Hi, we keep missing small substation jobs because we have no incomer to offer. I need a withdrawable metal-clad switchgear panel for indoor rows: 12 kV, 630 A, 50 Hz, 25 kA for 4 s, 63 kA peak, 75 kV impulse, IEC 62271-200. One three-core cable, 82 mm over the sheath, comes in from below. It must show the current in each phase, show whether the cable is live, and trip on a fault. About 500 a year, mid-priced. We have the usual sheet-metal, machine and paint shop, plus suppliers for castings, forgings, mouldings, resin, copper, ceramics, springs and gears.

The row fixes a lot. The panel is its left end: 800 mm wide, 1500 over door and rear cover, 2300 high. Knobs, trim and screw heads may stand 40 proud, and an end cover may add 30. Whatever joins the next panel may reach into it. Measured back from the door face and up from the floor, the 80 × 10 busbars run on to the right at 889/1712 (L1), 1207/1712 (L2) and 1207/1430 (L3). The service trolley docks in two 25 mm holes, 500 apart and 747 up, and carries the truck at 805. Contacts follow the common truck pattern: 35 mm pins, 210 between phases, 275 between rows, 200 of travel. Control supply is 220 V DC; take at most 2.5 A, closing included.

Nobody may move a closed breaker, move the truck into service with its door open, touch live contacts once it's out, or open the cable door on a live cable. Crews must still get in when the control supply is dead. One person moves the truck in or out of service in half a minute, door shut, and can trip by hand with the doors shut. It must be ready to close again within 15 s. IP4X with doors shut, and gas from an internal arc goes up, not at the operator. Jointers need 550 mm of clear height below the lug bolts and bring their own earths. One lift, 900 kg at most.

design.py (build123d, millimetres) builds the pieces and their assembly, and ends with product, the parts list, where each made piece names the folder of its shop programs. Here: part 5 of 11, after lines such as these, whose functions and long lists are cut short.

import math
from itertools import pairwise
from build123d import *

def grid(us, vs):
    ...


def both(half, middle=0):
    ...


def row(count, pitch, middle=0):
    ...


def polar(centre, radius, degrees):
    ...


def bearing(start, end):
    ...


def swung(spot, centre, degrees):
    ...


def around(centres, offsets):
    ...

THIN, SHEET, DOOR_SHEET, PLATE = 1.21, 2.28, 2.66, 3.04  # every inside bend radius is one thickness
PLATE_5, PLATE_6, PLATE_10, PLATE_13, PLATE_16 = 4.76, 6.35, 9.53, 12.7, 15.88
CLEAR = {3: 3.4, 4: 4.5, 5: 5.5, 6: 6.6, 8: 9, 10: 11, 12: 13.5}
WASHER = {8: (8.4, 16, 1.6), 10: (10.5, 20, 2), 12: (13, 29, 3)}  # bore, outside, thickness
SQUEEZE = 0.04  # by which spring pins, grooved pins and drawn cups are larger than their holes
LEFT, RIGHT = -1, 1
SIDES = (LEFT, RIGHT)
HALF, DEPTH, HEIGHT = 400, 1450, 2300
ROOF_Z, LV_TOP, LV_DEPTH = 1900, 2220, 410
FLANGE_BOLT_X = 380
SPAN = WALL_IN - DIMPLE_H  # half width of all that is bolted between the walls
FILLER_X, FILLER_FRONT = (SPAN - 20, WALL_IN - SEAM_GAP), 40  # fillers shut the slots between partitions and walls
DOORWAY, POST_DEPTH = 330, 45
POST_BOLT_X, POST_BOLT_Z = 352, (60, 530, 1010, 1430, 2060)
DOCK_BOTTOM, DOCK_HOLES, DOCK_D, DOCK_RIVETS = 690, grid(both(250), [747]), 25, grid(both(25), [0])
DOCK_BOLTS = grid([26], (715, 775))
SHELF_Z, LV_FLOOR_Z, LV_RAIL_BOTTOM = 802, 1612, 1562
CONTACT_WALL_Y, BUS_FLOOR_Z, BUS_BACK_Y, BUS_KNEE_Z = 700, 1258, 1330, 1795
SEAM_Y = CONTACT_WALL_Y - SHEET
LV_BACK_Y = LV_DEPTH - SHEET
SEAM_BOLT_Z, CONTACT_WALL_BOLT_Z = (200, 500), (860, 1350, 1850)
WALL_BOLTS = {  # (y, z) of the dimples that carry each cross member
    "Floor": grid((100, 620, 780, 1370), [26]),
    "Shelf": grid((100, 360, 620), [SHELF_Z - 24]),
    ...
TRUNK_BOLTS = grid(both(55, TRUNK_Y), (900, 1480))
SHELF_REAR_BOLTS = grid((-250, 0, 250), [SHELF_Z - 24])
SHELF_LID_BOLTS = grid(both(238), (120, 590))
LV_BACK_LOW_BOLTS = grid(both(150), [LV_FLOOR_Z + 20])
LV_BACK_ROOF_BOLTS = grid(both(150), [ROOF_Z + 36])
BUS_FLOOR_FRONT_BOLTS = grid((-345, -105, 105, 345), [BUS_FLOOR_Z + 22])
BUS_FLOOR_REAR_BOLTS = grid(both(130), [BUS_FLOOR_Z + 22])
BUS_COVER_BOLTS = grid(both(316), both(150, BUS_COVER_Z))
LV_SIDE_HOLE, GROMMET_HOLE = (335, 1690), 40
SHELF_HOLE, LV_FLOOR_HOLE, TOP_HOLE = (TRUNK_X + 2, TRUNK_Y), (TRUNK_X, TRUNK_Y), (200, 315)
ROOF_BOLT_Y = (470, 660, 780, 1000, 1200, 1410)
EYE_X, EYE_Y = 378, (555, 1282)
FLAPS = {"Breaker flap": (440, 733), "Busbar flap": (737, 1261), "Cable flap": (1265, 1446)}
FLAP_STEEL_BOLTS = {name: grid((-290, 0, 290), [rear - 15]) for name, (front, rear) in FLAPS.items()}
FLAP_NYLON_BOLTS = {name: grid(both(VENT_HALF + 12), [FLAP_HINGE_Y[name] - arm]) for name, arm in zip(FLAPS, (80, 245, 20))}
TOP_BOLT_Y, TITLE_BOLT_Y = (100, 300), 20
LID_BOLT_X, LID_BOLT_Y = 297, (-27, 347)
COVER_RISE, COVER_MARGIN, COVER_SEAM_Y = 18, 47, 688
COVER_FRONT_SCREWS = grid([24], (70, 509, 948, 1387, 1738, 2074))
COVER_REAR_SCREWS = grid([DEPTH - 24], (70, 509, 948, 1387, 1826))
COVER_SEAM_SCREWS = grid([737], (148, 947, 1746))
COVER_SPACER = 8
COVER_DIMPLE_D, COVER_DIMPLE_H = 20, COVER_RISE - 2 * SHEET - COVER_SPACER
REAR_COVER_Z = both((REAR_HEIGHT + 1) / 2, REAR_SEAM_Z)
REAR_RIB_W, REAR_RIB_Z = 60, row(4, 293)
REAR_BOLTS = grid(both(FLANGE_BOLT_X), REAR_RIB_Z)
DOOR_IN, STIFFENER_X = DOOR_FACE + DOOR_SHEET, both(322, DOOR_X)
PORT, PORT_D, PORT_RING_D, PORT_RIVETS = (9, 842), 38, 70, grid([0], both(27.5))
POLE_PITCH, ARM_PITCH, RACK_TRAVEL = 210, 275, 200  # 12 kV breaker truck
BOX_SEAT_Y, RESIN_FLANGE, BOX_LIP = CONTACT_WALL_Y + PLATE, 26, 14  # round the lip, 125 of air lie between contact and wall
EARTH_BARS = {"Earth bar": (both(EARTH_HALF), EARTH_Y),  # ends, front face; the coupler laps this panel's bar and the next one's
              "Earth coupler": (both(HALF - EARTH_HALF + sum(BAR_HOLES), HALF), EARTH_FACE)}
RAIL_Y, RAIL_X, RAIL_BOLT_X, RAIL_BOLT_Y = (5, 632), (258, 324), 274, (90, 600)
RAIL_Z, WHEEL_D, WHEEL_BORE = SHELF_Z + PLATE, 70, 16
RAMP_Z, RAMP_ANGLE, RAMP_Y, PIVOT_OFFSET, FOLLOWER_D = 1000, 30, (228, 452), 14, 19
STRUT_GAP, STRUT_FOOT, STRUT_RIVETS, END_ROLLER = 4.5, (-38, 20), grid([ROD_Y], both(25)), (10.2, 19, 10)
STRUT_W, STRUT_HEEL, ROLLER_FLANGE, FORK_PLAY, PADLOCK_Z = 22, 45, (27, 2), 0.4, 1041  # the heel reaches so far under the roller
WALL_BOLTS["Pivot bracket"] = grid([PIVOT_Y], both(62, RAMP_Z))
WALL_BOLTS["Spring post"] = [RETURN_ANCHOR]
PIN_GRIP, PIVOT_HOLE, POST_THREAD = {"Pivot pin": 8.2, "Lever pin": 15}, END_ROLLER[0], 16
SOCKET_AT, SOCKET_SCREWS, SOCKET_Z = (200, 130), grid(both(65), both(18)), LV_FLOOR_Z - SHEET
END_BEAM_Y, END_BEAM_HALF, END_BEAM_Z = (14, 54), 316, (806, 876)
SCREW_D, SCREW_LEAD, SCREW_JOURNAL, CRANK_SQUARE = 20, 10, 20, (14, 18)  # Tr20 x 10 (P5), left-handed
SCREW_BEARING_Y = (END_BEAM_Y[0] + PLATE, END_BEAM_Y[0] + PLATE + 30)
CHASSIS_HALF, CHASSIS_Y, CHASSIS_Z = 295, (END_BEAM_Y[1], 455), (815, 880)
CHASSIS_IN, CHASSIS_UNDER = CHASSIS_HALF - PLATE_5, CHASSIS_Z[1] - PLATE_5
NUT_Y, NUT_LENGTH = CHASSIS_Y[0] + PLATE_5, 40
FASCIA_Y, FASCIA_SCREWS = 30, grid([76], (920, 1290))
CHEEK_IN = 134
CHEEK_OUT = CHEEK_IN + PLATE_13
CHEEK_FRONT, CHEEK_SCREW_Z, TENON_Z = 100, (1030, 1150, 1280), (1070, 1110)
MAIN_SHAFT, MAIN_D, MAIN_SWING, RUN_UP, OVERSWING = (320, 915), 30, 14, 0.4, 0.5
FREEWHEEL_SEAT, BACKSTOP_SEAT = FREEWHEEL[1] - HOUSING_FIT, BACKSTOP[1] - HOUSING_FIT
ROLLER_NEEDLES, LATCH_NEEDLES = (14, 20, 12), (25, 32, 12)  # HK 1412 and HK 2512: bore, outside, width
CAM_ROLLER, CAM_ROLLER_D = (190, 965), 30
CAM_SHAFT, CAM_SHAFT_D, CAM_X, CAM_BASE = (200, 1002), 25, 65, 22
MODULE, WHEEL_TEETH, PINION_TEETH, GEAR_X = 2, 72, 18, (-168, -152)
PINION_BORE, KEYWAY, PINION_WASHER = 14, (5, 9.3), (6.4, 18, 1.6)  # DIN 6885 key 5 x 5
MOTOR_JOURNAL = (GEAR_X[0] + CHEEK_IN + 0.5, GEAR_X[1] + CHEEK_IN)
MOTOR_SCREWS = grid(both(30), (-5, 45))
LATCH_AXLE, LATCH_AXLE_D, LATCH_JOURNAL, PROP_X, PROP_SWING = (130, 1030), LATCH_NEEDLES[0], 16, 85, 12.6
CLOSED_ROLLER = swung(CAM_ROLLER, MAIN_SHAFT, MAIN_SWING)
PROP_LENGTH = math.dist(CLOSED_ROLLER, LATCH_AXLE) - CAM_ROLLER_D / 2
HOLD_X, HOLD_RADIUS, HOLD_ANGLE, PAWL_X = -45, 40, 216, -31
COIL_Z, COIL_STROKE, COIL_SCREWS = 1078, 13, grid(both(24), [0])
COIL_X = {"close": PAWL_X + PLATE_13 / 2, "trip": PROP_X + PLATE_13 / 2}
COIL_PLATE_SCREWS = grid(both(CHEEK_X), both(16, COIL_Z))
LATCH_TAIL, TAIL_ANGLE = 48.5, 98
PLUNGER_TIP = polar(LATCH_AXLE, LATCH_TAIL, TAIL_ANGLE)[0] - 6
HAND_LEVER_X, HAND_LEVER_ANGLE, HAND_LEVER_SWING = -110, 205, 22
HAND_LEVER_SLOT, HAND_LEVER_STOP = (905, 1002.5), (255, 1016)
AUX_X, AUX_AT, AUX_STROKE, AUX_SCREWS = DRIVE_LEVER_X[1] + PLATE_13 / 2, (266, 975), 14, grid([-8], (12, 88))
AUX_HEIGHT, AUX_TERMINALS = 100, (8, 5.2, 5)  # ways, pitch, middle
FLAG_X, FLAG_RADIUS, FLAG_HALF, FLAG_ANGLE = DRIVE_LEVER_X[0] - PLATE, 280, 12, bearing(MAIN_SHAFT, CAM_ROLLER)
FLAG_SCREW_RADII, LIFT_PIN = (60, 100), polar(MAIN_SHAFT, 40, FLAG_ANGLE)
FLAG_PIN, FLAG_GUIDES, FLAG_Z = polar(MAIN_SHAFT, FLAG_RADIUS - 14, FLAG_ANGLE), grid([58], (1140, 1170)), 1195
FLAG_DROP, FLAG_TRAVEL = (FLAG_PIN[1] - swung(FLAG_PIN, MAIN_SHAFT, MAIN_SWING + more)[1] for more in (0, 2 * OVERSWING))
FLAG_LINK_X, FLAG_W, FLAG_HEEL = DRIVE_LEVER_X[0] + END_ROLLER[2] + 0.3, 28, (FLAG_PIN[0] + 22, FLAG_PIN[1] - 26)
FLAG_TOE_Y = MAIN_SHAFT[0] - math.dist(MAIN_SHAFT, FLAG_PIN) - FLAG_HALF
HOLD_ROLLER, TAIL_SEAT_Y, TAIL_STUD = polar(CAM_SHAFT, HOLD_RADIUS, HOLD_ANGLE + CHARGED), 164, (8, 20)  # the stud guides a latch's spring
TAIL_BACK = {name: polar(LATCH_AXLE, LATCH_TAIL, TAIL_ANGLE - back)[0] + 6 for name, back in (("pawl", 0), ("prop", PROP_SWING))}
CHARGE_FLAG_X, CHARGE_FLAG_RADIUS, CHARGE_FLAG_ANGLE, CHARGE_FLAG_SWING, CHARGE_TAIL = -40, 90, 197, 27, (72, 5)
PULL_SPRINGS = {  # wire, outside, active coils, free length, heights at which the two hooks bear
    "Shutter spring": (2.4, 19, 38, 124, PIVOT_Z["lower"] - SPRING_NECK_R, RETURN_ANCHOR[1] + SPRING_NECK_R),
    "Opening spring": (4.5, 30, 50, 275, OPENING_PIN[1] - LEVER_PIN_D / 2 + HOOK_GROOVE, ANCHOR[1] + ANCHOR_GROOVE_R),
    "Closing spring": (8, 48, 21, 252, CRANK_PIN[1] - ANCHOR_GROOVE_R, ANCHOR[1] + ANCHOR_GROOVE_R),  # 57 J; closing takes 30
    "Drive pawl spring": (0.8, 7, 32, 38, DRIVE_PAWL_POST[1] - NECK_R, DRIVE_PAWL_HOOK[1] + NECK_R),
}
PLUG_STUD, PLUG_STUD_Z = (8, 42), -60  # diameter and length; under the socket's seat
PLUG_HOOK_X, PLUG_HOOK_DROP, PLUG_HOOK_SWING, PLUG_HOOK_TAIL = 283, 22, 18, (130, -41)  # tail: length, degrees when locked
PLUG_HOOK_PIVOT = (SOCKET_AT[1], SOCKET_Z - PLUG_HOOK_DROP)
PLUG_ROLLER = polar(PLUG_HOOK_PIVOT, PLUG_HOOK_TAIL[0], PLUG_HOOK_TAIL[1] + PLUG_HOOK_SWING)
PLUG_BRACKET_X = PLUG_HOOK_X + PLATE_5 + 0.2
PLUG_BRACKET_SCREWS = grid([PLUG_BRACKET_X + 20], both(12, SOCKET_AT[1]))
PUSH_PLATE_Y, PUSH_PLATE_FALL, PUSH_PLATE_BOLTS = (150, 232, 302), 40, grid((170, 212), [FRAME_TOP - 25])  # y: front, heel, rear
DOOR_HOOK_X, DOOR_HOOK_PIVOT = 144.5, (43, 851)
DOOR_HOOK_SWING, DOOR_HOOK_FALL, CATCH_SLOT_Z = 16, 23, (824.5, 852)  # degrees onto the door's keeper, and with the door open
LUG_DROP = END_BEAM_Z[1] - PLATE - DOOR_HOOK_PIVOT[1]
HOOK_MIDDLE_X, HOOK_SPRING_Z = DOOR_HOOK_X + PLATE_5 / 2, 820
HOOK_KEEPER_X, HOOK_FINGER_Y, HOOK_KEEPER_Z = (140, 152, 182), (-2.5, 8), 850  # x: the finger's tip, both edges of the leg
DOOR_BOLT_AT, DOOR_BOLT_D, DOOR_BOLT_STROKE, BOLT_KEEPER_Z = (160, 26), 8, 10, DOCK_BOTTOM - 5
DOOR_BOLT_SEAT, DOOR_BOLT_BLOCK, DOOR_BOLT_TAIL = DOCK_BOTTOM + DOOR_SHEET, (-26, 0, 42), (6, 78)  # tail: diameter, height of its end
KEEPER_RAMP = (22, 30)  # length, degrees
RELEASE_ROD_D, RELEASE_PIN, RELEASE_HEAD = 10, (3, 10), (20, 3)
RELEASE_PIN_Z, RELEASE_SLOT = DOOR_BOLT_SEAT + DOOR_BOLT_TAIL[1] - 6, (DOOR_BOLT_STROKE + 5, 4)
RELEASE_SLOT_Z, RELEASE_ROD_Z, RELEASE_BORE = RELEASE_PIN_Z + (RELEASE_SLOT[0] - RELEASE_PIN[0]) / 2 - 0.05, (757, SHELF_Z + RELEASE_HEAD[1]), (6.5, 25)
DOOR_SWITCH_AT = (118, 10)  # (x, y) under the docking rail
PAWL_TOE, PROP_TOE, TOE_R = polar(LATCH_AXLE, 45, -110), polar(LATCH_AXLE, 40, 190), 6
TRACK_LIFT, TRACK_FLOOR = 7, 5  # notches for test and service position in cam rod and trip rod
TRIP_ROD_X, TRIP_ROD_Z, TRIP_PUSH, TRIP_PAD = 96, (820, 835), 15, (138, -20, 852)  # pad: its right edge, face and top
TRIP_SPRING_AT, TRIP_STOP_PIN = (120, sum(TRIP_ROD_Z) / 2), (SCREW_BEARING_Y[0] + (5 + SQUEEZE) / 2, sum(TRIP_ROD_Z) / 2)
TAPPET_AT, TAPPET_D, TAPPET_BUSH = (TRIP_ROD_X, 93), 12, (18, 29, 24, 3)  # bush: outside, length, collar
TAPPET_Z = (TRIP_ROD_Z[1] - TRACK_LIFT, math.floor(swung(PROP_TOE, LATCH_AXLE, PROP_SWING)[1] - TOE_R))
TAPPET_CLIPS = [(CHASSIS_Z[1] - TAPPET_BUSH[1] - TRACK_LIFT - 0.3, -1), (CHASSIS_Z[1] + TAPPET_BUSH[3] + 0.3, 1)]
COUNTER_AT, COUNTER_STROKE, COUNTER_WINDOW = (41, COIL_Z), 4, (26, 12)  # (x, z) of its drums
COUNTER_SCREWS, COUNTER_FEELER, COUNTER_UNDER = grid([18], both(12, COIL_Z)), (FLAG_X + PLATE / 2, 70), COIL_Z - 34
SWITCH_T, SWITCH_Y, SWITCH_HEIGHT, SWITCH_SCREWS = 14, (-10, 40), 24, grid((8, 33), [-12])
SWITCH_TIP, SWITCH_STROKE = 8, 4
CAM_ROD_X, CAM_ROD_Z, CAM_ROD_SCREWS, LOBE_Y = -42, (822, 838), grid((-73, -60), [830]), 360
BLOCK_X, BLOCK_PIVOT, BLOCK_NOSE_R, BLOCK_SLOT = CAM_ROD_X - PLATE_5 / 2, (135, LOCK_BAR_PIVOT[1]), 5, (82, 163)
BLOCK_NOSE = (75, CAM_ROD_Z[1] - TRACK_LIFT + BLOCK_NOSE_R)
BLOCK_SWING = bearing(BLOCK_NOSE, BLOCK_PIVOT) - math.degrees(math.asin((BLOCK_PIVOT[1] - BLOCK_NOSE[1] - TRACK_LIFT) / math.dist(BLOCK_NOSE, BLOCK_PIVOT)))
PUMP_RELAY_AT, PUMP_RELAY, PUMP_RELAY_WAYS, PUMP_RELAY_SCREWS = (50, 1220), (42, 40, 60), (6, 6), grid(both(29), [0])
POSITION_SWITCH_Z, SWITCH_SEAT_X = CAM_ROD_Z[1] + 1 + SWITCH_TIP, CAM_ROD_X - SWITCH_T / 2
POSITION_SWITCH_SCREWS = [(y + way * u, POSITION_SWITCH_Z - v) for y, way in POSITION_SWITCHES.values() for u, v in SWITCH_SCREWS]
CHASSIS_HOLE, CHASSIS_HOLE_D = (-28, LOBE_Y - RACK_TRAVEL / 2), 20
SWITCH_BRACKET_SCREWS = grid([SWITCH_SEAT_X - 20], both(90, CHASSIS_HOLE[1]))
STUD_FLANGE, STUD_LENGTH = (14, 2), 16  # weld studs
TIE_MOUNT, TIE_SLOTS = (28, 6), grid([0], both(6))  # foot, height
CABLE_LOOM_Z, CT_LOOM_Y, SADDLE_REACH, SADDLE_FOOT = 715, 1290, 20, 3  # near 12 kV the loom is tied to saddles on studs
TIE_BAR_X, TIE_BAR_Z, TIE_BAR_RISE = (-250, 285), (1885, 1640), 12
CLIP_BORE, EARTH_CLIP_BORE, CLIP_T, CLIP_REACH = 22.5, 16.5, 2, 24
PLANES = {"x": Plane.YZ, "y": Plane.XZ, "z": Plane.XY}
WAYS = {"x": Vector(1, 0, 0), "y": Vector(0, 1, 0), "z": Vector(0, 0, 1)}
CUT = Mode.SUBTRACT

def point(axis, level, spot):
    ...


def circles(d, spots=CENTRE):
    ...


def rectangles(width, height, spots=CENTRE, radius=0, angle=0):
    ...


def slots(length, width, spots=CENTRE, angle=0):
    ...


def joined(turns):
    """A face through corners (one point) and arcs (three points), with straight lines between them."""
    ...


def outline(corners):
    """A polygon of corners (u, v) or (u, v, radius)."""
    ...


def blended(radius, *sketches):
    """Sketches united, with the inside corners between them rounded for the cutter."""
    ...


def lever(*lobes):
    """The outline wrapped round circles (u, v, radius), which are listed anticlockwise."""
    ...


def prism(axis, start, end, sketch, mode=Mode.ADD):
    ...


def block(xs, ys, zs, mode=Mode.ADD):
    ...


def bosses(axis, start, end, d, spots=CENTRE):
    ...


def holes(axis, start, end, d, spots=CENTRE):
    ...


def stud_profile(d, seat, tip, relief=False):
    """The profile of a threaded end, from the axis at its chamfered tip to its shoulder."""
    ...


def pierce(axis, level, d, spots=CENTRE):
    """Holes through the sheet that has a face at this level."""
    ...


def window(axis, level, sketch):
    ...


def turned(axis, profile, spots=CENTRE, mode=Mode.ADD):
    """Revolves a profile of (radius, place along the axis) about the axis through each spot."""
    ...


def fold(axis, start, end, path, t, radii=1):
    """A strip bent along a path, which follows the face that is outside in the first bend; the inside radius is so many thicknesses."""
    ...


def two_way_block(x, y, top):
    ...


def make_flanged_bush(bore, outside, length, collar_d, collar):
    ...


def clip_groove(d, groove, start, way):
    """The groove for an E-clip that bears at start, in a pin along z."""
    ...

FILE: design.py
def latch_blank(name, length, angle, half, tail_angle, toe, *heel):
    """A strut whose end is an arc about the axle, so that its load does not turn it, a tail for the coil, and a toe for the chassis' interlock."""
    spread = math.degrees(math.asin(half / length))
    end = [polar(LATCH_AXLE, length, angle + a) for a in (-spread, 0, spread)]
    strut = joined([[polar(LATCH_AXLE, half, angle - 90)], end, *heel, [polar(LATCH_AXLE, half, angle + 90)]])
    tail = lever((*LATCH_AXLE, 10), (*polar(LATCH_AXLE, LATCH_TAIL, tail_angle), 6))
    prism("x", 0, PLATE_13, blended(6, strut, tail, lever((*LATCH_AXLE, TOE_R), (*toe, TOE_R)), circles(LATCH_NEEDLES[1] + 10, [LATCH_AXLE])))
    prism("x", 0, PLATE_13, rectangles(30, 30, [(TAIL_BACK[name] + 15, COIL_Z + 2)], 6), CUT)  # seat of its spring


def make_trip_prop(stock=0):
    """It falls in over the roller when the breaker has closed, and bears 3.8 kN; while that is open, its heel rests on the roller."""
    length, angle = PROP_LENGTH + stock, bearing(LATCH_AXLE, CLOSED_ROLLER) - PROP_SWING
    heel = [polar(polar(CAM_ROLLER, CAM_ROLLER_D / 2 + 10, 150), 10, a) for a in (-37, 0, 40)]
    with BuildPart() as part:
        latch_blank("prop", length, angle, 8, TAIL_ANGLE - PROP_SWING, PROP_TOE, heel)
        holes("x", 0, PLATE_13, LATCH_NEEDLES[1] - stock, [LATCH_AXLE])
    return part.part


def make_closing_pawl(stock=0):
    held = polar(CAM_SHAFT, HOLD_RADIUS, HOLD_ANGLE)
    with BuildPart() as part:
        latch_blank("pawl", math.dist(held, LATCH_AXLE) - FOLLOWER_D / 2, bearing(LATCH_AXLE, held), 5, TAIL_ANGLE, PAWL_TOE)
        holes("x", 0, PLATE_13, LATCH_NEEDLES[1] - stock, [LATCH_AXLE])
    return part.part


def gear_outline(teeth, phase):
    """Involute teeth of 20 degrees, each flank an arc, with 0.08 module of backlash in the pair."""
    pitch = MODULE * teeth / 2
    base, tip, root = pitch * math.cos(math.radians(20)), pitch + MODULE, pitch - 1.25 * MODULE

    def half_angle(r):
        pressure = math.acos(base / r)
        return math.degrees((math.pi / 2 - 0.04) / teeth + math.tan(math.radians(20)) - math.radians(20) - math.tan(pressure) + pressure)

    low = max(base, root)
    radii, turns = (low, (low + tip) / 2, tip), []
    for k in range(teeth):
        middle = phase + 360 * k / teeth
        rising, falling = ([polar((0, 0), r, middle + way * half_angle(r)) for r in radii[::-way]] for way in (-1, 1))
        feet = [[polar((0, 0), root, middle + way * half_angle(low))] for way in (-1, 1)]
        turns += [feet[0], rising, falling, feet[1]]
    return joined(turns)


def make_charging_wheel():
    with BuildPart() as part:
        prism("x", *GEAR_X, gear_outline(WHEEL_TEETH, 90))
        holes("x", *GEAR_X, FREEWHEEL_SEAT)
    return part.part


def make_motor_pinion():
    with BuildPart() as part:
        prism("x", *GEAR_X, gear_outline(PINION_TEETH, -90 + 180 / PINION_TEETH))
        holes("x", *GEAR_X, PINION_BORE)
        block(GEAR_X, (0, KEYWAY[1]), both(KEYWAY[0] / 2), CUT)
    return part.part


def make_motor_case():
    """x = 0 is the gear head's face."""
    with BuildPart() as part:
        prism("x", 0, 55, rectangles(76, 86, [(0, 17)], 8))
        bosses("x", 55, 160, 62, [(0, 24)])
        bosses("x", -8, 0, 23.9)
        holes("x", -8, 20, 17.1)
        holes("x", 3.95, 14.05, 24.2)
        holes("x", 0, 12, 5, MOTOR_SCREWS)
    return part.part


def make_motor_shaft():
    """A screw in its end draws the pinion against the shoulder."""
    tip, shoulder = MOTOR_JOURNAL
    with BuildPart() as part:
        bosses("x", shoulder, 20, 17)
        bosses("x", 4, 14, 24)  # the gear head's bearing
        bosses("x", tip, shoulder, PINION_BORE - 0.03)
        block(MOTOR_JOURNAL, (0, 9), both(KEYWAY[0] / 2 - 0.015))
        holes("x", tip, tip + 14, 6)
    return part.part


def make_hand_lever():
    """A rod in the socket pumps the drive hub round through a freewheel; between strokes the backstop holds the cam shaft."""
    width = PLATE_16
    mouth, floor = (point("x", width / 2, polar(CAM_SHAFT, radius, HAND_LEVER_ANGLE)) for radius in (175, 135))
    with BuildPart() as part:
        prism("x", 0, width, lever((*CAM_SHAFT, 42), (*polar(CAM_SHAFT, 70, HAND_LEVER_ANGLE), 10)))
        prism("x", 0, width, rectangles(110, 18, [polar(CAM_SHAFT, 120, HAND_LEVER_ANGLE)], 2, HAND_LEVER_ANGLE))
        prism("x", 0, width, rectangles(64, 16, [(CAM_SHAFT[0] + 32, HAND_LEVER_STOP[1] - 14)], 2))
        holes("x", 0, width, FREEWHEEL_SEAT, [CAM_SHAFT])
        extrude(Plane(floor, z_dir=mouth - floor) * circles(10), amount=(mouth - floor).length + 1, mode=CUT)
        with Locations(Plane(floor, z_dir=floor - mouth).location):
            Cone(5, 0, 3, align=(Align.CENTER, Align.CENTER, Align.MIN), mode=CUT)
    return part.part


def make_freewheel_ring(sizes, inner):
    (bore, outside, width), play = sizes, 0 if inner else 0.05
    seat, (race, ridge) = (bore if inner else outside) / 2, both(1.5, (bore + outside) / 4 + play)
    low, high = both(2.5 + play, width / 2)
    with BuildPart() as part:
        turned("z", [(seat, 0), (race, 0), (race, low), (ridge, low), (ridge, high), (race, high), (race, width), (seat, width)])
    return part.part

def make_coil_plate():
    with BuildPart() as part:
        prism("y", CHEEK_FRONT - PLATE, CHEEK_FRONT, rectangles(2 * CHEEK_OUT + 8, 54, [(0, COIL_Z)], 3))
        face, seat = CHEEK_FRONT - PLATE, TAIL_SEAT_Y + PLATE
        for x in COIL_X.values():  # seats for the latch springs
            fold("x", *both(10, x), [(face, COIL_Z + 20), (face, COIL_Z + 38), (seat, COIL_Z + 38), (seat, COIL_Z - 10)], PLATE)
        ((y, low), (_, high)), lug = FLAG_GUIDES, FLAG_X  # a lug for the position flag's guide pins
        block((lug + 12, lug + 30), (face, CHEEK_FRONT), (COIL_Z, low))
        fold("z", low - FLAG_HALF, high + FLAG_HALF, [(lug + 30, CHEEK_FRONT), (lug, CHEEK_FRONT), (lug, y - FLAG_HALF)], PLATE)
        pierce("x", lug, PIVOT_HOLE, FLAG_GUIDES)
        pierce("y", seat, TAIL_STUD[0], grid(COIL_X.values(), [COIL_Z]))
        pierce("y", CHEEK_FRONT, CLEAR[6], COIL_PLATE_SCREWS)
        pierce("y", CHEEK_FRONT, 12, grid(COIL_X.values(), [COIL_Z]))
        pierce("y", CHEEK_FRONT, 5, around(grid(COIL_X.values(), [COIL_Z]), COIL_SCREWS) + COUNTER_SCREWS)
    return part.part


def make_coil():
    """y = 0 is its seat on the coil plate."""
    with BuildPart() as part:
        prism("y", -3, 0, rectangles(60, 32, radius=3))
        prism("y", -40, -3, rectangles(32, 32, radius=3))
        holes("y", -3, 0, CLEAR[5], COIL_SCREWS)
        holes("y", -40, 0, 8.1)
        holes("y", -31, -31 + 12 + COIL_STROKE, 14.2)
    return part.part


def make_coil_plunger():
    seat = CHEEK_FRONT - PLATE
    with BuildPart() as part:
        bosses("y", FASCIA_Y - seat, PLUNGER_TIP - seat, 8)
        bosses("y", -31, -19, 14)
        turned("y", [(0, FASCIA_Y - seat - 8), (12, FASCIA_Y - seat - 8, 2), (12, FASCIA_Y - seat + 8), (0, FASCIA_Y - seat + 8)])
    return part.part


def make_auxiliary_switch():
    """The origin lies on the plunger, in the underside."""
    seat = CHEEK_IN - AUX_X
    with BuildPart() as part:
        prism("x", -18, seat, rectangles(34, AUX_HEIGHT, [(0, AUX_HEIGHT / 2)], 3))
        holes("z", 0, 45, 8.1)
        holes("z", 20 - AUX_STROKE, 26, 12.2)
        holes("x", seat - 12, seat, 5, AUX_SCREWS)
        holes("z", AUX_HEIGHT - 8, AUX_HEIGHT, 4, grid(row(*AUX_TERMINALS), [0]))
    return part.part


def make_auxiliary_plunger():
    with BuildPart() as part:
        turned("z", [(0, -17), (4, -17, 3.5), (4, 20), (6, 20), (6, 26), (4, 26), (4, 44), (0, 44)])
    return part.part


def make_flag_arm():
    """Drawn along -y from the main shaft."""
    root = FLAG_SCREW_RADII[0] - 12
    with BuildPart() as part:
        prism("x", 0, PLATE, rectangles(FLAG_RADIUS - root, 2 * FLAG_HALF, [(-(FLAG_RADIUS + root) / 2, 0)], 2))
        pierce("x", 0, CLEAR[6], [(-radius, 0) for radius in FLAG_SCREW_RADII])
        pierce("x", 0, PIVOT_HOLE, [(-math.dist(MAIN_SHAFT, FLAG_PIN), 0)])
    return part.part


def make_position_flag():
    """It slides on two guide pins; the flag arm's pin runs between its foot and its keeper, and drives it both ways."""
    ((y, low), (_, high)), (pin_y, z), (heel, under), half = FLAG_GUIDES, FLAG_PIN, FLAG_HEEL, FLAG_HALF - 1
    bottom, top, sole, throat = low - 3, high + FLAG_TRAVEL, z + 5, pin_y + 6
    with BuildPart() as part:
        prism("x", 0, THIN, outline([(FLAG_TOE_Y, sole, 2), (throat, sole, 3), (throat, under, 2), (heel, under, 2), (heel, sole, 5),
                                     (pin_y + half, sole + half, 5), (y + half, low - 40), (y + half, top + half, 8), (y - half, top + half, 8),
                                     (y - half, low - 40), (FLAG_TOE_Y, sole + half, 5)]))
        fold("z", *both(FLAG_HALF + 1, FLAG_Z), [(0, y), (0, y - half - 4), (FLAG_W, y - half - 4)], THIN)
        window("x", 0, slots(top - bottom + PIVOT_HOLE, PIVOT_HOLE, [(y, (bottom + top) / 2)], 90))
    return part.part


def make_flag_keeper():
    """Spot-welded to the flag's heel, it reaches under the roller on the flag arm's pin."""
    (heel, under), top = FLAG_HEEL, FLAG_PIN[1] - END_ROLLER[1] / 2 - FORK_PLAY
    with BuildPart() as part:
        prism("x", -SHEET, 0, rectangles(heel - FLAG_TOE_Y, top - under, [((heel + FLAG_TOE_Y) / 2, (top + under) / 2)], 2))
    return part.part


def make_charge_flag():
    """Drawn along -y from the latch axle. Its weight keeps its tail on the hold arm, which lifts it into the window when the spring is charged."""
    length, half = CHARGE_TAIL
    tail = bearing(LATCH_AXLE, CAM_SHAFT) - math.degrees(math.asin((CAM_BASE + half) / math.dist(LATCH_AXLE, CAM_SHAFT))) + 180 - CHARGE_FLAG_ANGLE
    with BuildPart() as part:
        fold("z", *both(FLAG_HALF), [(PLATE, 0), (PLATE, -CHARGE_FLAG_RADIUS), (-24, -CHARGE_FLAG_RADIUS)], PLATE)
        bosses("x", 0, PLATE, LATCH_AXLE_D + 10)
        prism("x", 0, PLATE, lever((0, 0, half), (*polar((0, 0), length, tail), half)))
        pierce("x", 0, LATCH_AXLE_D + 0.3)
    return part.part


# ---------------------------------------------------------------- Interlocks and counter
def make_plug_hook():
    """Drawn locked, about its pivot. Its tail's weight swings the toe under the plug's stud, until the ear meets the LV floor."""
    stud, roller, throat = PLUG_STUD_Z + PLUG_HOOK_DROP, polar((0, 0), *PLUG_HOOK_TAIL), PLUG_STUD[0] + 2
    with BuildPart() as part:
        prism("x", 0, PLATE_5, lever((0, 0, 12), (*roller, 11)))
        prism("x", 0, PLATE_5, lever((0, 0, 10), (-30, PLUG_HOOK_DROP - 6, 6)))
        prism("x", 0, PLATE_5, outline([(-throat / 2, 0), (-throat / 2, stud - 14, 3), (16, stud - 14, 10), (16, -10)]))
        prism("x", 0, PLATE_5, slots(2 * throat, throat, [(-throat / 2, stud)]), CUT)
        holes("x", 0, PLATE_5, PIVOT_HOLE, [(0, 0), roller])
    return part.part


def make_plug_hook_bracket():
    x, (y, z) = PLUG_BRACKET_X, PLUG_HOOK_PIVOT
    with BuildPart() as part:
        fold("y", *both(22, y), [(x, z - 12), (x, SOCKET_Z), (x + 30, SOCKET_Z)], PLATE)
        pierce("x", x, PIVOT_HOLE, [PLUG_HOOK_PIVOT])
        pierce("z", SOCKET_Z, 5, PLUG_BRACKET_SCREWS)
    return part.part


def make_push_plate():
    """It stands on the breaker. Only in test position is its crest under the plug hook's roller."""
    (front, heel, rear), (near, far) = PUSH_PLATE_Y, both(13, PLUG_ROLLER[0])
    crest, foot = PLUG_ROLLER[1] - END_ROLLER[1] / 2, PUSH_PLATE_BOLTS[0][1] - 15
    shoulder = crest - PUSH_PLATE_FALL
    with BuildPart() as part:
        prism("x", 0, PLATE_10, outline([(front, foot, 5), (heel, foot, 5), (heel, shoulder - rear + heel, 30), (rear, shoulder, 5),
                                         (far, crest, 10), (near, crest, 20), (front, shoulder, 5)]))
        holes("x", 0, PLATE_10, 8, PUSH_PLATE_BOLTS)
    return part.part


def make_door_hook():
    """Drawn about its pivot, raised by the chassis on its tail. When the truck leaves test position its barb drops over the
    door's keeper, and its arm behind the right latch bar. With the door open it falls further, and the catch at its rear
    rises behind the chassis' flange, so that the truck can't be racked in."""
    y, z = DOOR_HOOK_PIVOT
    (near, far), over, under = (v - y for v in HOOK_FINGER_Y), HOOK_KEEPER_Z + PLATE - z, CATCH_SLOT_Z[0] + 1.5 - z
    catch = [swung(corner, (0, 0), -DOOR_HOOK_FALL) for corner in ((47, -4), (39, 4), (35, 4), (36.5, -1), (0, -1))]
    barb, back, (low, high) = near - 2, CHASSIS_Y[0] - y, both(2.5, HOOK_SPRING_Z - z)
    arm = outline([(0, 0), (far + 4, 0), (far + 1, over), (barb, over), (barb, over - 9), (barb - 5, over - 9, 2),
                   (barb - 14, over + 8, 2), (far + 8, over + 8, 20), (0, 8)])
    with BuildPart() as part:
        bosses("x", 0, PLATE_5, 20)
        prism("x", 0, PLATE_5, Rot(0, 0, -DOOR_HOOK_SWING) * arm)
        prism("x", 0, PLATE_5, outline([(2, under), (catch[0][0], under), *catch]))
        prism("x", 0, PLATE_5, outline([(0, 0), (0, high), (-5, high, 1), (-5, low, 1), (0, low), (0, low - 3), (back, low - 3, 5),
                                        (back, high + 4), (back - 2, 0)]))
        holes("x", 0, PLATE_5, PIVOT_HOLE)
    return part.part


def make_hook_lug():
    with BuildPart() as part:
        prism("x", -PLATE, 0, outline([(-10, -10, 9.5), (10, -10, 9.5), (10, LUG_DROP), (-10, LUG_DROP)]))
        pierce("x", 0, PIVOT_HOLE)
    return part.part


def make_hook_keeper():
    (tip, left, right), z = HOOK_KEEPER_X, HOOK_KEEPER_Z
    with BuildPart() as part:
        fold("x", left, right, [(DOOR_IN, z + 28), (DOOR_IN, z), (HOOK_FINGER_Y[1], z)], PLATE)
        block((tip, left), HOOK_FINGER_Y, (z, z + PLATE))
    return part.part


def make_bolt_keeper():
    """As the door shuts, the bolt rides up its ramp and drops into its tongue, and its shoulder presses the door switch."""
    (x, y), z, (switch_x, switch_y) = DOOR_BOLT_AT, BOLT_KEEPER_Z, DOOR_SWITCH_AT
    shoulder, brow, (length, slope) = switch_y - SWITCH_TIP + SWITCH_STROKE - 1, (y + 15, z), KEEPER_RAMP
    with BuildPart() as part:
        fold("x", switch_x - 10, x + 15, [(DOOR_IN, z + 14), (DOOR_IN, z - PLATE), (shoulder, z - PLATE)], PLATE)
        fold("x", *both(15, x), [(shoulder, z), brow, polar(brow, length, -slope)], PLATE)
        pierce("z", z, DOOR_BOLT_D + 4, [DOOR_BOLT_AT])
    return part.part


def track_notches(x, top, y, angle):
    """Notches in a rod's upper edge, which lie under a feeler at y in test position and in service position."""
    floor, mouth = TRACK_FLOOR / 2, TRACK_FLOOR / 2 + TRACK_LIFT / math.tan(math.radians(angle))
    for at in (y, y + RACK_TRAVEL):
        prism("x", *both(PLATE_5, x), outline([(at - mouth, top), (at - floor, top - TRACK_LIFT, 3), (at + floor, top - TRACK_LIFT, 3), (at + mouth, top)]), CUT)


def make_closing_block():
    """Its nose rides on the cam rod. Seven millimetres off test or service position its head stands before the pawl's toe,
    so that neither button nor coil can close the breaker."""
    edge, level = swung((PAWL_TOE[0] - TOE_R - 1, PAWL_TOE[1]), BLOCK_PIVOT, BLOCK_SWING)
    knee, neck, top = (BLOCK_NOSE[0], BLOCK_PIVOT[1], BLOCK_NOSE_R), (edge - 9, level - 30, 9), level + PLATE_5 / 2
    with BuildPart() as part:
        for ends in (((*BLOCK_NOSE, BLOCK_NOSE_R), knee), (knee, (*BLOCK_PIVOT, 11)), ((*BLOCK_PIVOT, 11), neck)):
            prism("x", BLOCK_X, BLOCK_X + PLATE_5, lever(*ends))
        fold("y", *both(neck[2], neck[0]), [(BLOCK_X, neck[1]), (BLOCK_X, top), (PAWL_X + PLATE_13, top)], PLATE_5)
        holes("x", BLOCK_X, BLOCK_X + PLATE_5, PIVOT_HOLE, [BLOCK_PIVOT])
    return part.part


def make_trip_rod():
    """The emergency trip: its pad is pushed through the door's plain hole, and in either position a notch lifts the tappet under the prop's toe."""
    (bottom, top), (left, right), (edge, face, crown) = TRIP_ROD_Z, both(PLATE_5 / 2, TRIP_ROD_X), TRIP_PAD
    shoulder = END_BEAM_Y[0] - TRIP_PUSH
    with BuildPart() as part:
        fold("z", bottom, top, [(left, TAPPET_AT[1] + RACK_TRAVEL + 22), (left, face), (edge, face)], PLATE_5)
        prism("y", face, face + PLATE_5, outline([(edge - 24, top), (edge, top), (edge, crown, 4), (edge - 24, crown, 4)]))
        block((left, right), (shoulder - 7, shoulder), (bottom - 4, bottom))
        track_notches(TRIP_ROD_X, top, TAPPET_AT[1], 30)
        holes("x", left, right, 5, [TRIP_STOP_PIN])
    return part.part


def make_trip_tappet():
    (bottom, top), r = TAPPET_Z, TAPPET_D / 2
    with BuildPart() as part:
        turned("z", [(0, bottom), (r, bottom, r - 0.5), (r, top - 0.6), (r - 0.6, top), (0, top)])
        for start, way in TAPPET_CLIPS:
            clip_groove(TAPPET_D, 10, start, way)
    return part.part


def make_tappet_bush():
    outside, *sizes = TAPPET_BUSH
    return make_flanged_bush(TAPPET_D + 0.06, outside + SQUEEZE, *sizes)


def make_pump_relay():
    """y = 0 is its seat on the frame's back; the wires enter from below."""
    width, depth, height = PUMP_RELAY
    with BuildPart() as part:
        prism("y", -depth, 0, rectangles(width, height, radius=3))
        prism("y", -4, 0, rectangles(width + 30, 16, radius=4))
        holes("y", -4, 0, CLEAR[5], PUMP_RELAY_SCREWS)
        holes("z", -height / 2, 8 - height / 2, 5, grid(row(*PUMP_RELAY_WAYS), [-depth / 2]))
    return part.part


def make_bolt_solenoid():
    """z = 0 is its seat in the docking rail."""
    with BuildPart() as part:
        prism("z", 0, 8, rectangles(60, 32, radius=3))
        prism("z", 8, DOOR_BOLT_BLOCK[2], rectangles(32, 32, radius=3))
        two_way_block(*DOOR_BOLT_BLOCK)
        holes("z", 0, 8, 5, COIL_SCREWS)
        holes("z", 0, 14, DOOR_BOLT_D + 0.1)
        holes("z", 14, 28 + DOOR_BOLT_STROKE, 14.2)
        holes("z", 28, DOOR_BOLT_BLOCK[2], DOOR_BOLT_TAIL[0] + 0.1)
    return part.part


def make_door_bolt():
    tip, r, (tail_d, top) = BOLT_KEEPER_Z + 2 - DOOR_BOLT_STROKE - DOOR_BOLT_SEAT, DOOR_BOLT_D / 2, DOOR_BOLT_TAIL
    with BuildPart() as part:
        turned("z", [(0, tip), (r, tip, r - 0.5), (r, 14), (7, 14), (7, 28), (0, 28)])
        bosses("z", 28, top, tail_d)
        holes("y", *both(tail_d), RELEASE_PIN[0], [(0, RELEASE_PIN_Z - DOOR_BOLT_SEAT)])
    return part.part


def make_release_rod():
    """Pulled up by its head, it draws the cable door's bolt without any supply; its slot lets the solenoid work alone.
    The head lies under the end beam, so that it can be lifted only when the truck is out."""
    (bottom, top), r, head = RELEASE_ROD_Z, RELEASE_ROD_D / 2, RELEASE_HEAD[0] / 2
    under = (SHELF_Z + top) / 2
    with BuildPart() as part:
        turned("z", [(0, bottom), (r - 0.5, bottom), (r, bottom + 0.5), (r, SHELF_Z), (r + 2, SHELF_Z), (r + 2, under), (head, under), (head, top), (0, top)])
        holes("z", bottom, bottom + RELEASE_BORE[1], RELEASE_BORE[0])
        prism("y", *both(r), slots(*RELEASE_SLOT, [(0, RELEASE_SLOT_Z)], 90), CUT)
    return part.part


def make_counter():
    (x, z), seat, face = COUNTER_AT, CHEEK_FRONT - PLATE, FASCIA_Y + SHEET + 1
    with BuildPart() as part:
        prism("y", face, seat, outline([(x - 16, COUNTER_UNDER, 3), (x + 16, COUNTER_UNDER, 3), (x + 16, z + 14, 3), (x - 16, z + 14, 3)]))
        prism("y", seat - 3, seat, rectangles(30, 40, [(COUNTER_SCREWS[0][0] + 8, z)], 3))
        holes("y", seat - 3, seat, CLEAR[5], COUNTER_SCREWS)
        prism("y", face, face + 1.5, rectangles(3.6, COUNTER_WINDOW[1] - 4, grid(row(5, 4.6, x), [z])), CUT)
        holes("z", COUNTER_UNDER, COUNTER_UNDER + 22, 7.1, [COUNTER_FEELER])
        holes("z", COUNTER_UNDER + 12 - COUNTER_STROKE, COUNTER_UNDER + 14, 9.2, [COUNTER_FEELER])
    return part.part


def make_counter_feeler():
    """The flag arm pushes it in each time that the breaker opens."""
    r, z, slope = 3.5, COUNTER_UNDER, math.radians(180 - FLAG_ANGLE)
    tip = MAIN_SHAFT[1] + (MAIN_SHAFT[0] - COUNTER_FEELER[1] + r - 3) * math.tan(slope) + (FLAG_HALF + 3) / math.cos(slope) - 3
    with BuildPart() as part:
        turned("z", [(0, tip), (r, tip, 3), (r, z + 12), (r + 1, z + 12), (r + 1, z + 14), (r, z + 14), (r, z + 21), (0, z + 21)])
    return part.part


# ---------------------------------------------------------------- Limit switches and what holds the wiring
def make_limit_switch():
    """The origin lies on the plunger."""
    with BuildPart() as part:
        block(both(SWITCH_T / 2), SWITCH_Y, (-SWITCH_HEIGHT, 0))
        fillet(part.edges().filter_by(Axis.X), 2)
        holes("x", *both(SWITCH_T), 5.3, SWITCH_SCREWS)
        holes("z", -22, 0, 7.1)
        holes("z", -10 - SWITCH_STROKE, -8, 9.2)
    return part.part


def make_switch_plunger():
    with BuildPart() as part:
        turned("z", [(0, -17), (3.5, -17), (3.5, -10), (4.5, -10), (4.5, -8), (3.5, -8), (3.5, SWITCH_TIP, 3), (0, SWITCH_TIP)])
    return part.part


def make_cam_rod():
    """It stays with the end beam; its lobe presses one switch in test position and the other in service position,
    and only there do its notches let the closing block fall back."""
    (bottom, top), (far, near), web = CAM_ROD_Z, both(PLATE_5 / 2, CAM_ROD_X), SCREW_BEARING_Y[0]
    crest = POSITION_SWITCH_Z - SWITCH_TIP + SWITCH_STROKE
    with BuildPart() as part:
        fold("z", bottom, top, [(near, LOBE_Y + 22), (near, web), (CAM_ROD_SCREWS[0][0] - 8, web)], PLATE_5)
        prism("x", far, near, outline([(LOBE_Y - 18, top), (LOBE_Y + 18, top), (LOBE_Y + 5, crest, 6), (LOBE_Y - 5, crest, 6)]))
        track_notches(CAM_ROD_X, top, BLOCK_NOSE[0], 40)
        holes("y", web, web + PLATE_5, 5, CAM_ROD_SCREWS)
    return part.part


def make_switch_bracket():
    top = CHASSIS_UNDER
    with BuildPart() as part:
        fold("y", *both(105, CHASSIS_HOLE[1]), [(SWITCH_SEAT_X, POSITION_SWITCH_Z), (SWITCH_SEAT_X, top), (SWITCH_SEAT_X - 30, top)], PLATE)
        pierce("x", SWITCH_SEAT_X, 5, POSITION_SWITCH_SCREWS)
        pierce("z", top, 5, SWITCH_BRACKET_SCREWS)
    return part.part


def make_tie_bar():
    (left, right), crown = TIE_BAR_X, DOOR_IN + TIE_BAR_RISE - THIN
    with BuildPart() as part:
        fold("z", *both(7), [(left, DOOR_IN), (left + 20, DOOR_IN), (left + 20, crown), (right - 20, crown), (right - 20, DOOR_IN), (right, DOOR_IN)], THIN)
    return part.part


def make_tie_mount():
    """The loom lies along x."""
    foot, height = TIE_MOUNT
    with BuildPart() as part:
        prism("z", 0, 2, rectangles(foot, foot, radius=3))
        block(both(7), both(5), (2, height))
        block(both(3), both(5), (2, height - 2), CUT)
    return part.part


def make_tie_saddle():
    """The loom lies along x, and the stud passes through the foot beside it."""
    with BuildPart() as part:
        prism("z", 0, SADDLE_FOOT, rectangles(16, SADDLE_REACH + 16, [(0, SADDLE_REACH / 2)], 3))
        block(both(7), both(5), (SADDLE_FOOT, TIE_MOUNT[1]))
        block(both(3), both(5), (SADDLE_FOOT, TIE_MOUNT[1] - 1.5), CUT)
        holes("z", 0, SADDLE_FOOT, CLEAR[6], [(0, SADDLE_REACH)])
    return part.part


def make_loom_clip(bore):
    """A P-clip; the origin lies on its stud, and the loom along y."""
    eye = [(CLIP_REACH, bore / 2 + CLIP_T)]
    with BuildPart() as part:
        block((-8, CLIP_REACH), both(7), (0, 2 * CLIP_T))
        bosses("y", *both(7), bore + 2 * CLIP_T, eye)
        holes("y", *both(7), bore, eye)
        holes("z", 0, 2 * CLIP_T, 7.6)
    return part.part


def make_weld_stud():
    """Its flange gives the lug a bare seat on a coated door."""
    d, height = STUD_FLANGE
    with BuildPart() as part:
        turned("z", [*stud_profile(6, height, STUD_LENGTH), (d / 2, height), (d / 2, 0), (0, 0)])
    return part.part


# ---------------------------------------------------------------- Places of the copies
PLACES, BODIES, JOINS, WELDED_ON, ON_BENCH, ON_STUDS = {}, {"frame": []}, [], {}, {}, {}
X, Y, Z = WAYS.values()
NAME = {LEFT: "Left", RIGHT: "Right"}


def fit(piece, places=(Location(),), body="frame"):
    """Books copies of a piece on a body, and gives their names."""
    first = len(PLACES.setdefault(piece, []))
    PLACES[piece] += places
    names = every(piece)[first:]
    BODIES.setdefault(body, []).extend(names)
    return names


def every(piece):
    return [f"{piece}-{k + 1}" for k in range(len(PLACES[piece]))]


def copies(piece, shape):
    return [place * shape for place in PLACES[piece]]


def facing(axis, way, level, spots):
    """Places on a plane, with their own z toward way: a screw's head, a nut's free face."""
    return [Plane(point(axis, level, spot), PLANES[axis].x_dir, WAYS[axis] * way).location for spot in spots]


def shifted(axis, level, spots):
    return [Pos(point(axis, level, spot)) for spot in spots]


def join(names, host, how):
    JOINS.extend([name, host, how] for name in names)
    return names


def bolted(host, axis, way, level, spots, grip, screw="Bolt M8x16", nut="Clinch nut M8", body="frame"):
    """Screws whose heads bear at level, in clinch nuts that are pressed into host, grip further in."""
    nuts = fit(nut, facing(axis, -way, level - way * grip, spots), body)
    ON_BENCH.setdefault(host, []).extend(join(nuts, host, "press"))
    return fit(screw, facing(axis, way, level, spots), body)


def wall_bolted(host, side, spots, t):
    return bolted(host, "x", side, side * (SPAN + SHEET), spots, SHEET + t)


def pinned(piece, way, level, spots, body, mouth=Y):
    """Clevis pins along x with their heads at level, and their E-clips; gives the steps that put them in."""
    pins = fit(piece, facing("x", way, level, spots), body)
    return driven(pins, 20) + put(clipped(8, "x", -way, level - way * PIN_GRIP[piece], spots, body, mouth), -mouth, 20)


def clipped(groove, axis, way, level, spots, body="frame", mouth=Y):
    """E-clips, which go on mouth first."""
    return fit(f"E-clip {groove}", [Plane(point(axis, level, spot), mouth, WAYS[axis] * way).location for spot in spots], body)


def hooked(name, x, y, lower, upper):
    """Hangs an upright spring between pins of two bodies."""
    wire, *_, bottom, top = PULL_SPRINGS[name]
    foot, head = [x, y, bottom - wire / 2], [x, y, top + wire / 2]
    return {"copy": fit(name, [Pos(*foot) * Rot(0, 0, 90)], upper)[0], "from": [lower, foot], "to": [upper, head]}


# ---------------------------------------------------------------- Steps of the order
def put(names, way=None, travel=0):
    step = {"put": [names] if isinstance(names, str) else list(names)}
    return [step | {"from": list(way), "travel": travel} if travel else step]


def led(names, *moves):
    return [put(names)[0] | {"path": [list(move) for move in moves]}]


def formed(names, how):
    return [put(names)[0] | {"in_place": how}]


def driven(names, travel=30, *onward):
    """Fasteners go in along their own axes, a step for each direction; onward moves lead out of the compartment."""
    ways = {}
    for name in names:
        piece, _, number = name.rpartition("-")
        ways.setdefault(tuple(round(v, 4) + 0 for v in Plane(PLACES[piece][int(number) - 1]).z_dir), []).append(name)
    return [step for way, alike in ways.items() for step in (led(alike, Vector(way) * travel, *onward) if onward else put(alike, way, travel))]


def screwed_in(names):
    return [put(names, -Y, RACK_TRAVEL + NUT_LENGTH + 10)[0] | {"lead": -SCREW_LEAD, "at": list(point("y", 0, PORT))}]


def group(name, steps):
    return [{"group": name, "steps": steps}]


def laid(copy, *moves):
    """A sheet gets its welded parts, clinch nuts, studs and tie mounts on the bench, and is then put in; the moves lead from its place outward."""
    nuts = ON_BENCH.get(copy, [])
    studs = [name for name in nuts if "stud" in name]
    steps = WELDED_ON.get(copy, []) + driven([name for name in nuts if name not in studs], 8) + driven(studs, 18) + ON_STUDS.get(copy, [])
    bench = group(f"{copy} with nuts", put(copy) + steps) if steps else []
    name = f"@{copy} with nuts" if steps else copy
    return bench + (led(name, *moves) if moves else put(name))


# ---------------------------------------------------------------- Shell and covers
for piece in ("Floor", "Left front wall", "Right front wall", "Left rear wall", "Right rear wall", "Left post", "Right post", "Docking rail",
              "Shelf", "Shelf lid", "Contact wall", "Busbar floor", "Busbar partition", "Busbar cover", "LV floor", "LV back", "LV roof", "Roof",
              *FLAPS, "Wire trunk", "Top box", "Title strip", "Top lid", "Front end cover", "Rear end cover", "Sensor beam", "Cable beam",
              "Arrester beam", *EARTH_BARS, "Earth strip", "Bushing plate", "Left rail", "Right rail", "LV plate"):
    fit(piece)
CROSS_MEMBERS = {"Floor": SHEET, "Shelf": PLATE, "LV floor": SHEET, "LV back": SHEET, "Busbar floor": PLATE, "Busbar partition": SHEET,
                 "Sensor beam": PLATE, "Cable beam": PLATE, "Arrester beam": PLATE}
wall_bolts, post_bolts, roof_bolts, top_bolts, title_bolts, rear_bolts, rail_bolts, seam_steps, dock_steps, eye_steps = ([] for _ in range(10))

for side in SIDES:
    front_wall, rear_wall, xs = f"{NAME[side]} front wall-1", f"{NAME[side]} rear wall-1", [side * FLANGE_BOLT_X]
    for member, thickness in CROSS_MEMBERS.items():
        wall_bolts += wall_bolted(f"{member}-1", side, WALL_BOLTS[member], thickness)
    inboard, eyes, over = -X * side * 100, grid([side * EYE_X], EYE_Y), 180 * (side == LEFT)
    seam_steps += driven(bolted(rear_wall, "y", -1, SEAM_Y - SHEET, grid(xs, SEAM_BOLT_Z), 2 * SHEET), 30, inboard)
    seam_steps += driven(bolted("Contact wall-1", "y", -1, SEAM_Y - SHEET, grid(xs, CONTACT_WALL_BOLT_Z), 2 * SHEET + PLATE), 30, inboard)
    for eye, along in zip(eyes, (20, -200)):
        eye_steps += led(fit("Lifting bar", shifted("z", ROOF_Z - SHEET, [eye])), -Z * 6, Y * along, -Z * 10, inboard)
        eye_steps += driven(fit("Lifting eye", shifted("z", ROOF_Z + SHEET, [eye])))
    post_bolts += bolted(front_wall, "y", -1, 0, grid([side * POST_BOLT_X], POST_BOLT_Z), DOOR_SHEET + SHEET)
    dock_steps += driven(bolted(f"{NAME[side]} post-1", "x", -side, side * (DOORWAY - DOOR_SHEET), DOCK_BOLTS, 2 * DOOR_SHEET), 30, Y * 100, -Z * 150)
    for wall, ys in ((front_wall, ROOF_BOLT_Y[:2]), (rear_wall, ROOF_BOLT_Y[2:])):
        roof_bolts += bolted(wall, "z", 1, ROOF_Z + SHEET, grid(xs, ys), 2 * SHEET)
    top_bolts += bolted(front_wall, "z", 1, LV_TOP + SHEET, grid(xs, TOP_BOLT_Y), 3 * SHEET)
    title_bolts += bolted(front_wall, "z", 1, LV_TOP + SHEET, grid(xs, [TITLE_BOLT_Y]), 3 * SHEET)
    rear_bolts += bolted(rear_wall, "y", 1, DEPTH + SHEET, [spot for spot in around(grid([0], REAR_COVER_Z), REAR_BOLTS) if spot[0] in xs], 2 * SHEET)
    rail_bolts += bolted("Shelf-1", "z", 1, RAIL_Z, grid([side * RAIL_BOLT_X], RAIL_BOLT_Y), 2 * PLATE)
    rail = f"{NAME[side]} rail-1"
    WELDED_ON[rail] = put(join(fit("Rail stop", [Pos(side * RAIL_BOLT_X, END_BEAM_Y[1], RAIL_Z)]), rail, "weld"), Z, 30)  # fillet welds
    for member, way, place in (("Shelf", Z, Pos(0, 0, SHELF_Z + SHEET / 2) * Rot(0, over, 0)),
                               ("LV floor", Z, Pos(0, 0, LV_FLOOR_Z + SHEET / 2) * Rot(0, over, 0)),
                               ("LV back", Y, Pos(0, LV_BACK_Y + SHEET / 2, 0) * Rot(0, 0, over)),
                               ("Busbar floor", -Z, Pos(0, 0, BUS_FLOOR_Z - SHEET / 2) * Rot(0, over, 0)),
                               ("Busbar partition", Y, Pos(side * sum(FILLER_X) / 2, 0, 0))):
        WELDED_ON.setdefault(f"{member}-1", []).extend(put(join(fit(f"{member} filler", [place]), f"{member}-1", "weld"), way, 30))  # spot welds
partition_bolts = (bolted("Shelf-1", "y", 1, BOX_SEAT_Y, SHELF_REAR_BOLTS, 2 * PLATE)
                   + bolted("Busbar floor-1", "y", -1, CONTACT_WALL_Y, BUS_FLOOR_FRONT_BOLTS, 2 * PLATE)
                   + bolted("Busbar floor-1", "y", 1, BUS_BACK_Y, BUS_FLOOR_REAR_BOLTS, SHEET + PLATE)
                   + bolted("LV floor-1", "y", -1, LV_BACK_Y - SHEET, LV_BACK_LOW_BOLTS, 2 * SHEET))
roof_bolts += bolted("Roof-1", "y", -1, LV_BACK_Y - SHEET, LV_BACK_ROOF_BOLTS, 2 * SHEET)
trunk_bolts = wall_bolted("Wire trunk-1", LEFT, TRUNK_BOLTS, SHEET)
shelf_lid_bolts = bolted("Shelf-1", "z", 1, SHELF_Z + SHEET, SHELF_LID_BOLTS, SHEET + PLATE)
bus_cover_bolts = bolted("Busbar partition-1", "y", 1, BUS_BACK_Y + SHEET, BUS_COVER_BOLTS, 2 * SHEET)
lid_bolts, flap_bolts = [], []
for host, y in zip(("Title strip-1", "Top box-1"), LID_BOLT_Y):
    lid_bolts += bolted(host, "z", 1, HEIGHT, grid(both(LID_BOLT_X), [y]), 2 * SHEET, "Cap screw M8x16")
for flap, (host, under) in zip(FLAPS, (("Contact wall-1", PLATE), ("Busbar partition-1", SHEET), ("Roof-1", 0))):
    flap_bolts += bolted(host, "z", 1, ROOF_Z + 2 * SHEET, FLAP_STEEL_BOLTS[flap], 2 * SHEET + under)
    flap_bolts += bolted("Roof-1", "z", 1, ROOF_Z + 2 * SHEET, FLAP_NYLON_BOLTS[flap], 2 * SHEET, "Nylon screw M4x10", "Clinch nut M4")
fit("Dock plate", shifted("y", DOOR_SHEET, DOCK_HOLES))
fit("Dock rivet", facing("y", -1, 0, around(DOCK_HOLES, DOCK_RIVETS)))
for z in REAR_COVER_Z:
    (cover,), ribs = fit("Rear cover", [Pos(0, DEPTH, z)]), fit("Rear cover rib", [Pos(0, DEPTH, z + rise) for rise in REAR_RIB_Z])
    WELDED_ON[cover] = put(join(ribs, cover, "weld"), -Y, 30)  # stitch welds
WELDED_ON[cover] += put(join(fit("Rear lap strip"), ribs[0], "weld"), -Y, 30)  # stitch welds
cover_washers = fit("Washer M8", facing("x", -1, -HALF - SHEET, COVER_FRONT_SCREWS + COVER_REAR_SCREWS))
join(fit("Lap strip"), "Front end cover-1", "weld")  # spot welds
fit("Cover spacer", facing("x", -1, -HALF - SHEET, COVER_SEAM_SCREWS))
cover_screws = bolted("Left rear wall-1", "x", -1, -HALF - COVER_RISE + COVER_DIMPLE_H, COVER_SEAM_SCREWS, 3 * SHEET + COVER_SPACER, "Bolt M8x25")
for wall, spots in (("Left front wall-1", COVER_FRONT_SCREWS), ("Left rear wall-1", COVER_REAR_SCREWS)):
    cover_screws += bolted(wall, "x", -1, -HALF - SHEET - WASHER[8][2], spots, 2 * SHEET + WASHER[8][2], "Cap screw M8x16")
fit("Grommet", facing("z", 1, LV_FLOOR_Z, [LV_FLOOR_HOLE]) + facing("x", 1, HALF, [LV_SIDE_HOLE]))
fit("Shelf grommet", facing("z", 1, SHELF_Z, [SHELF_HOLE]))
fit("Roof grommet", facing("z", 1, LV_TOP + SHEET, [TOP_HOLE]))

# ---------------------------------------------------------------- Doors
door_steps, door_locks, hinge_screws, lock_steps = {}, {}, [], []
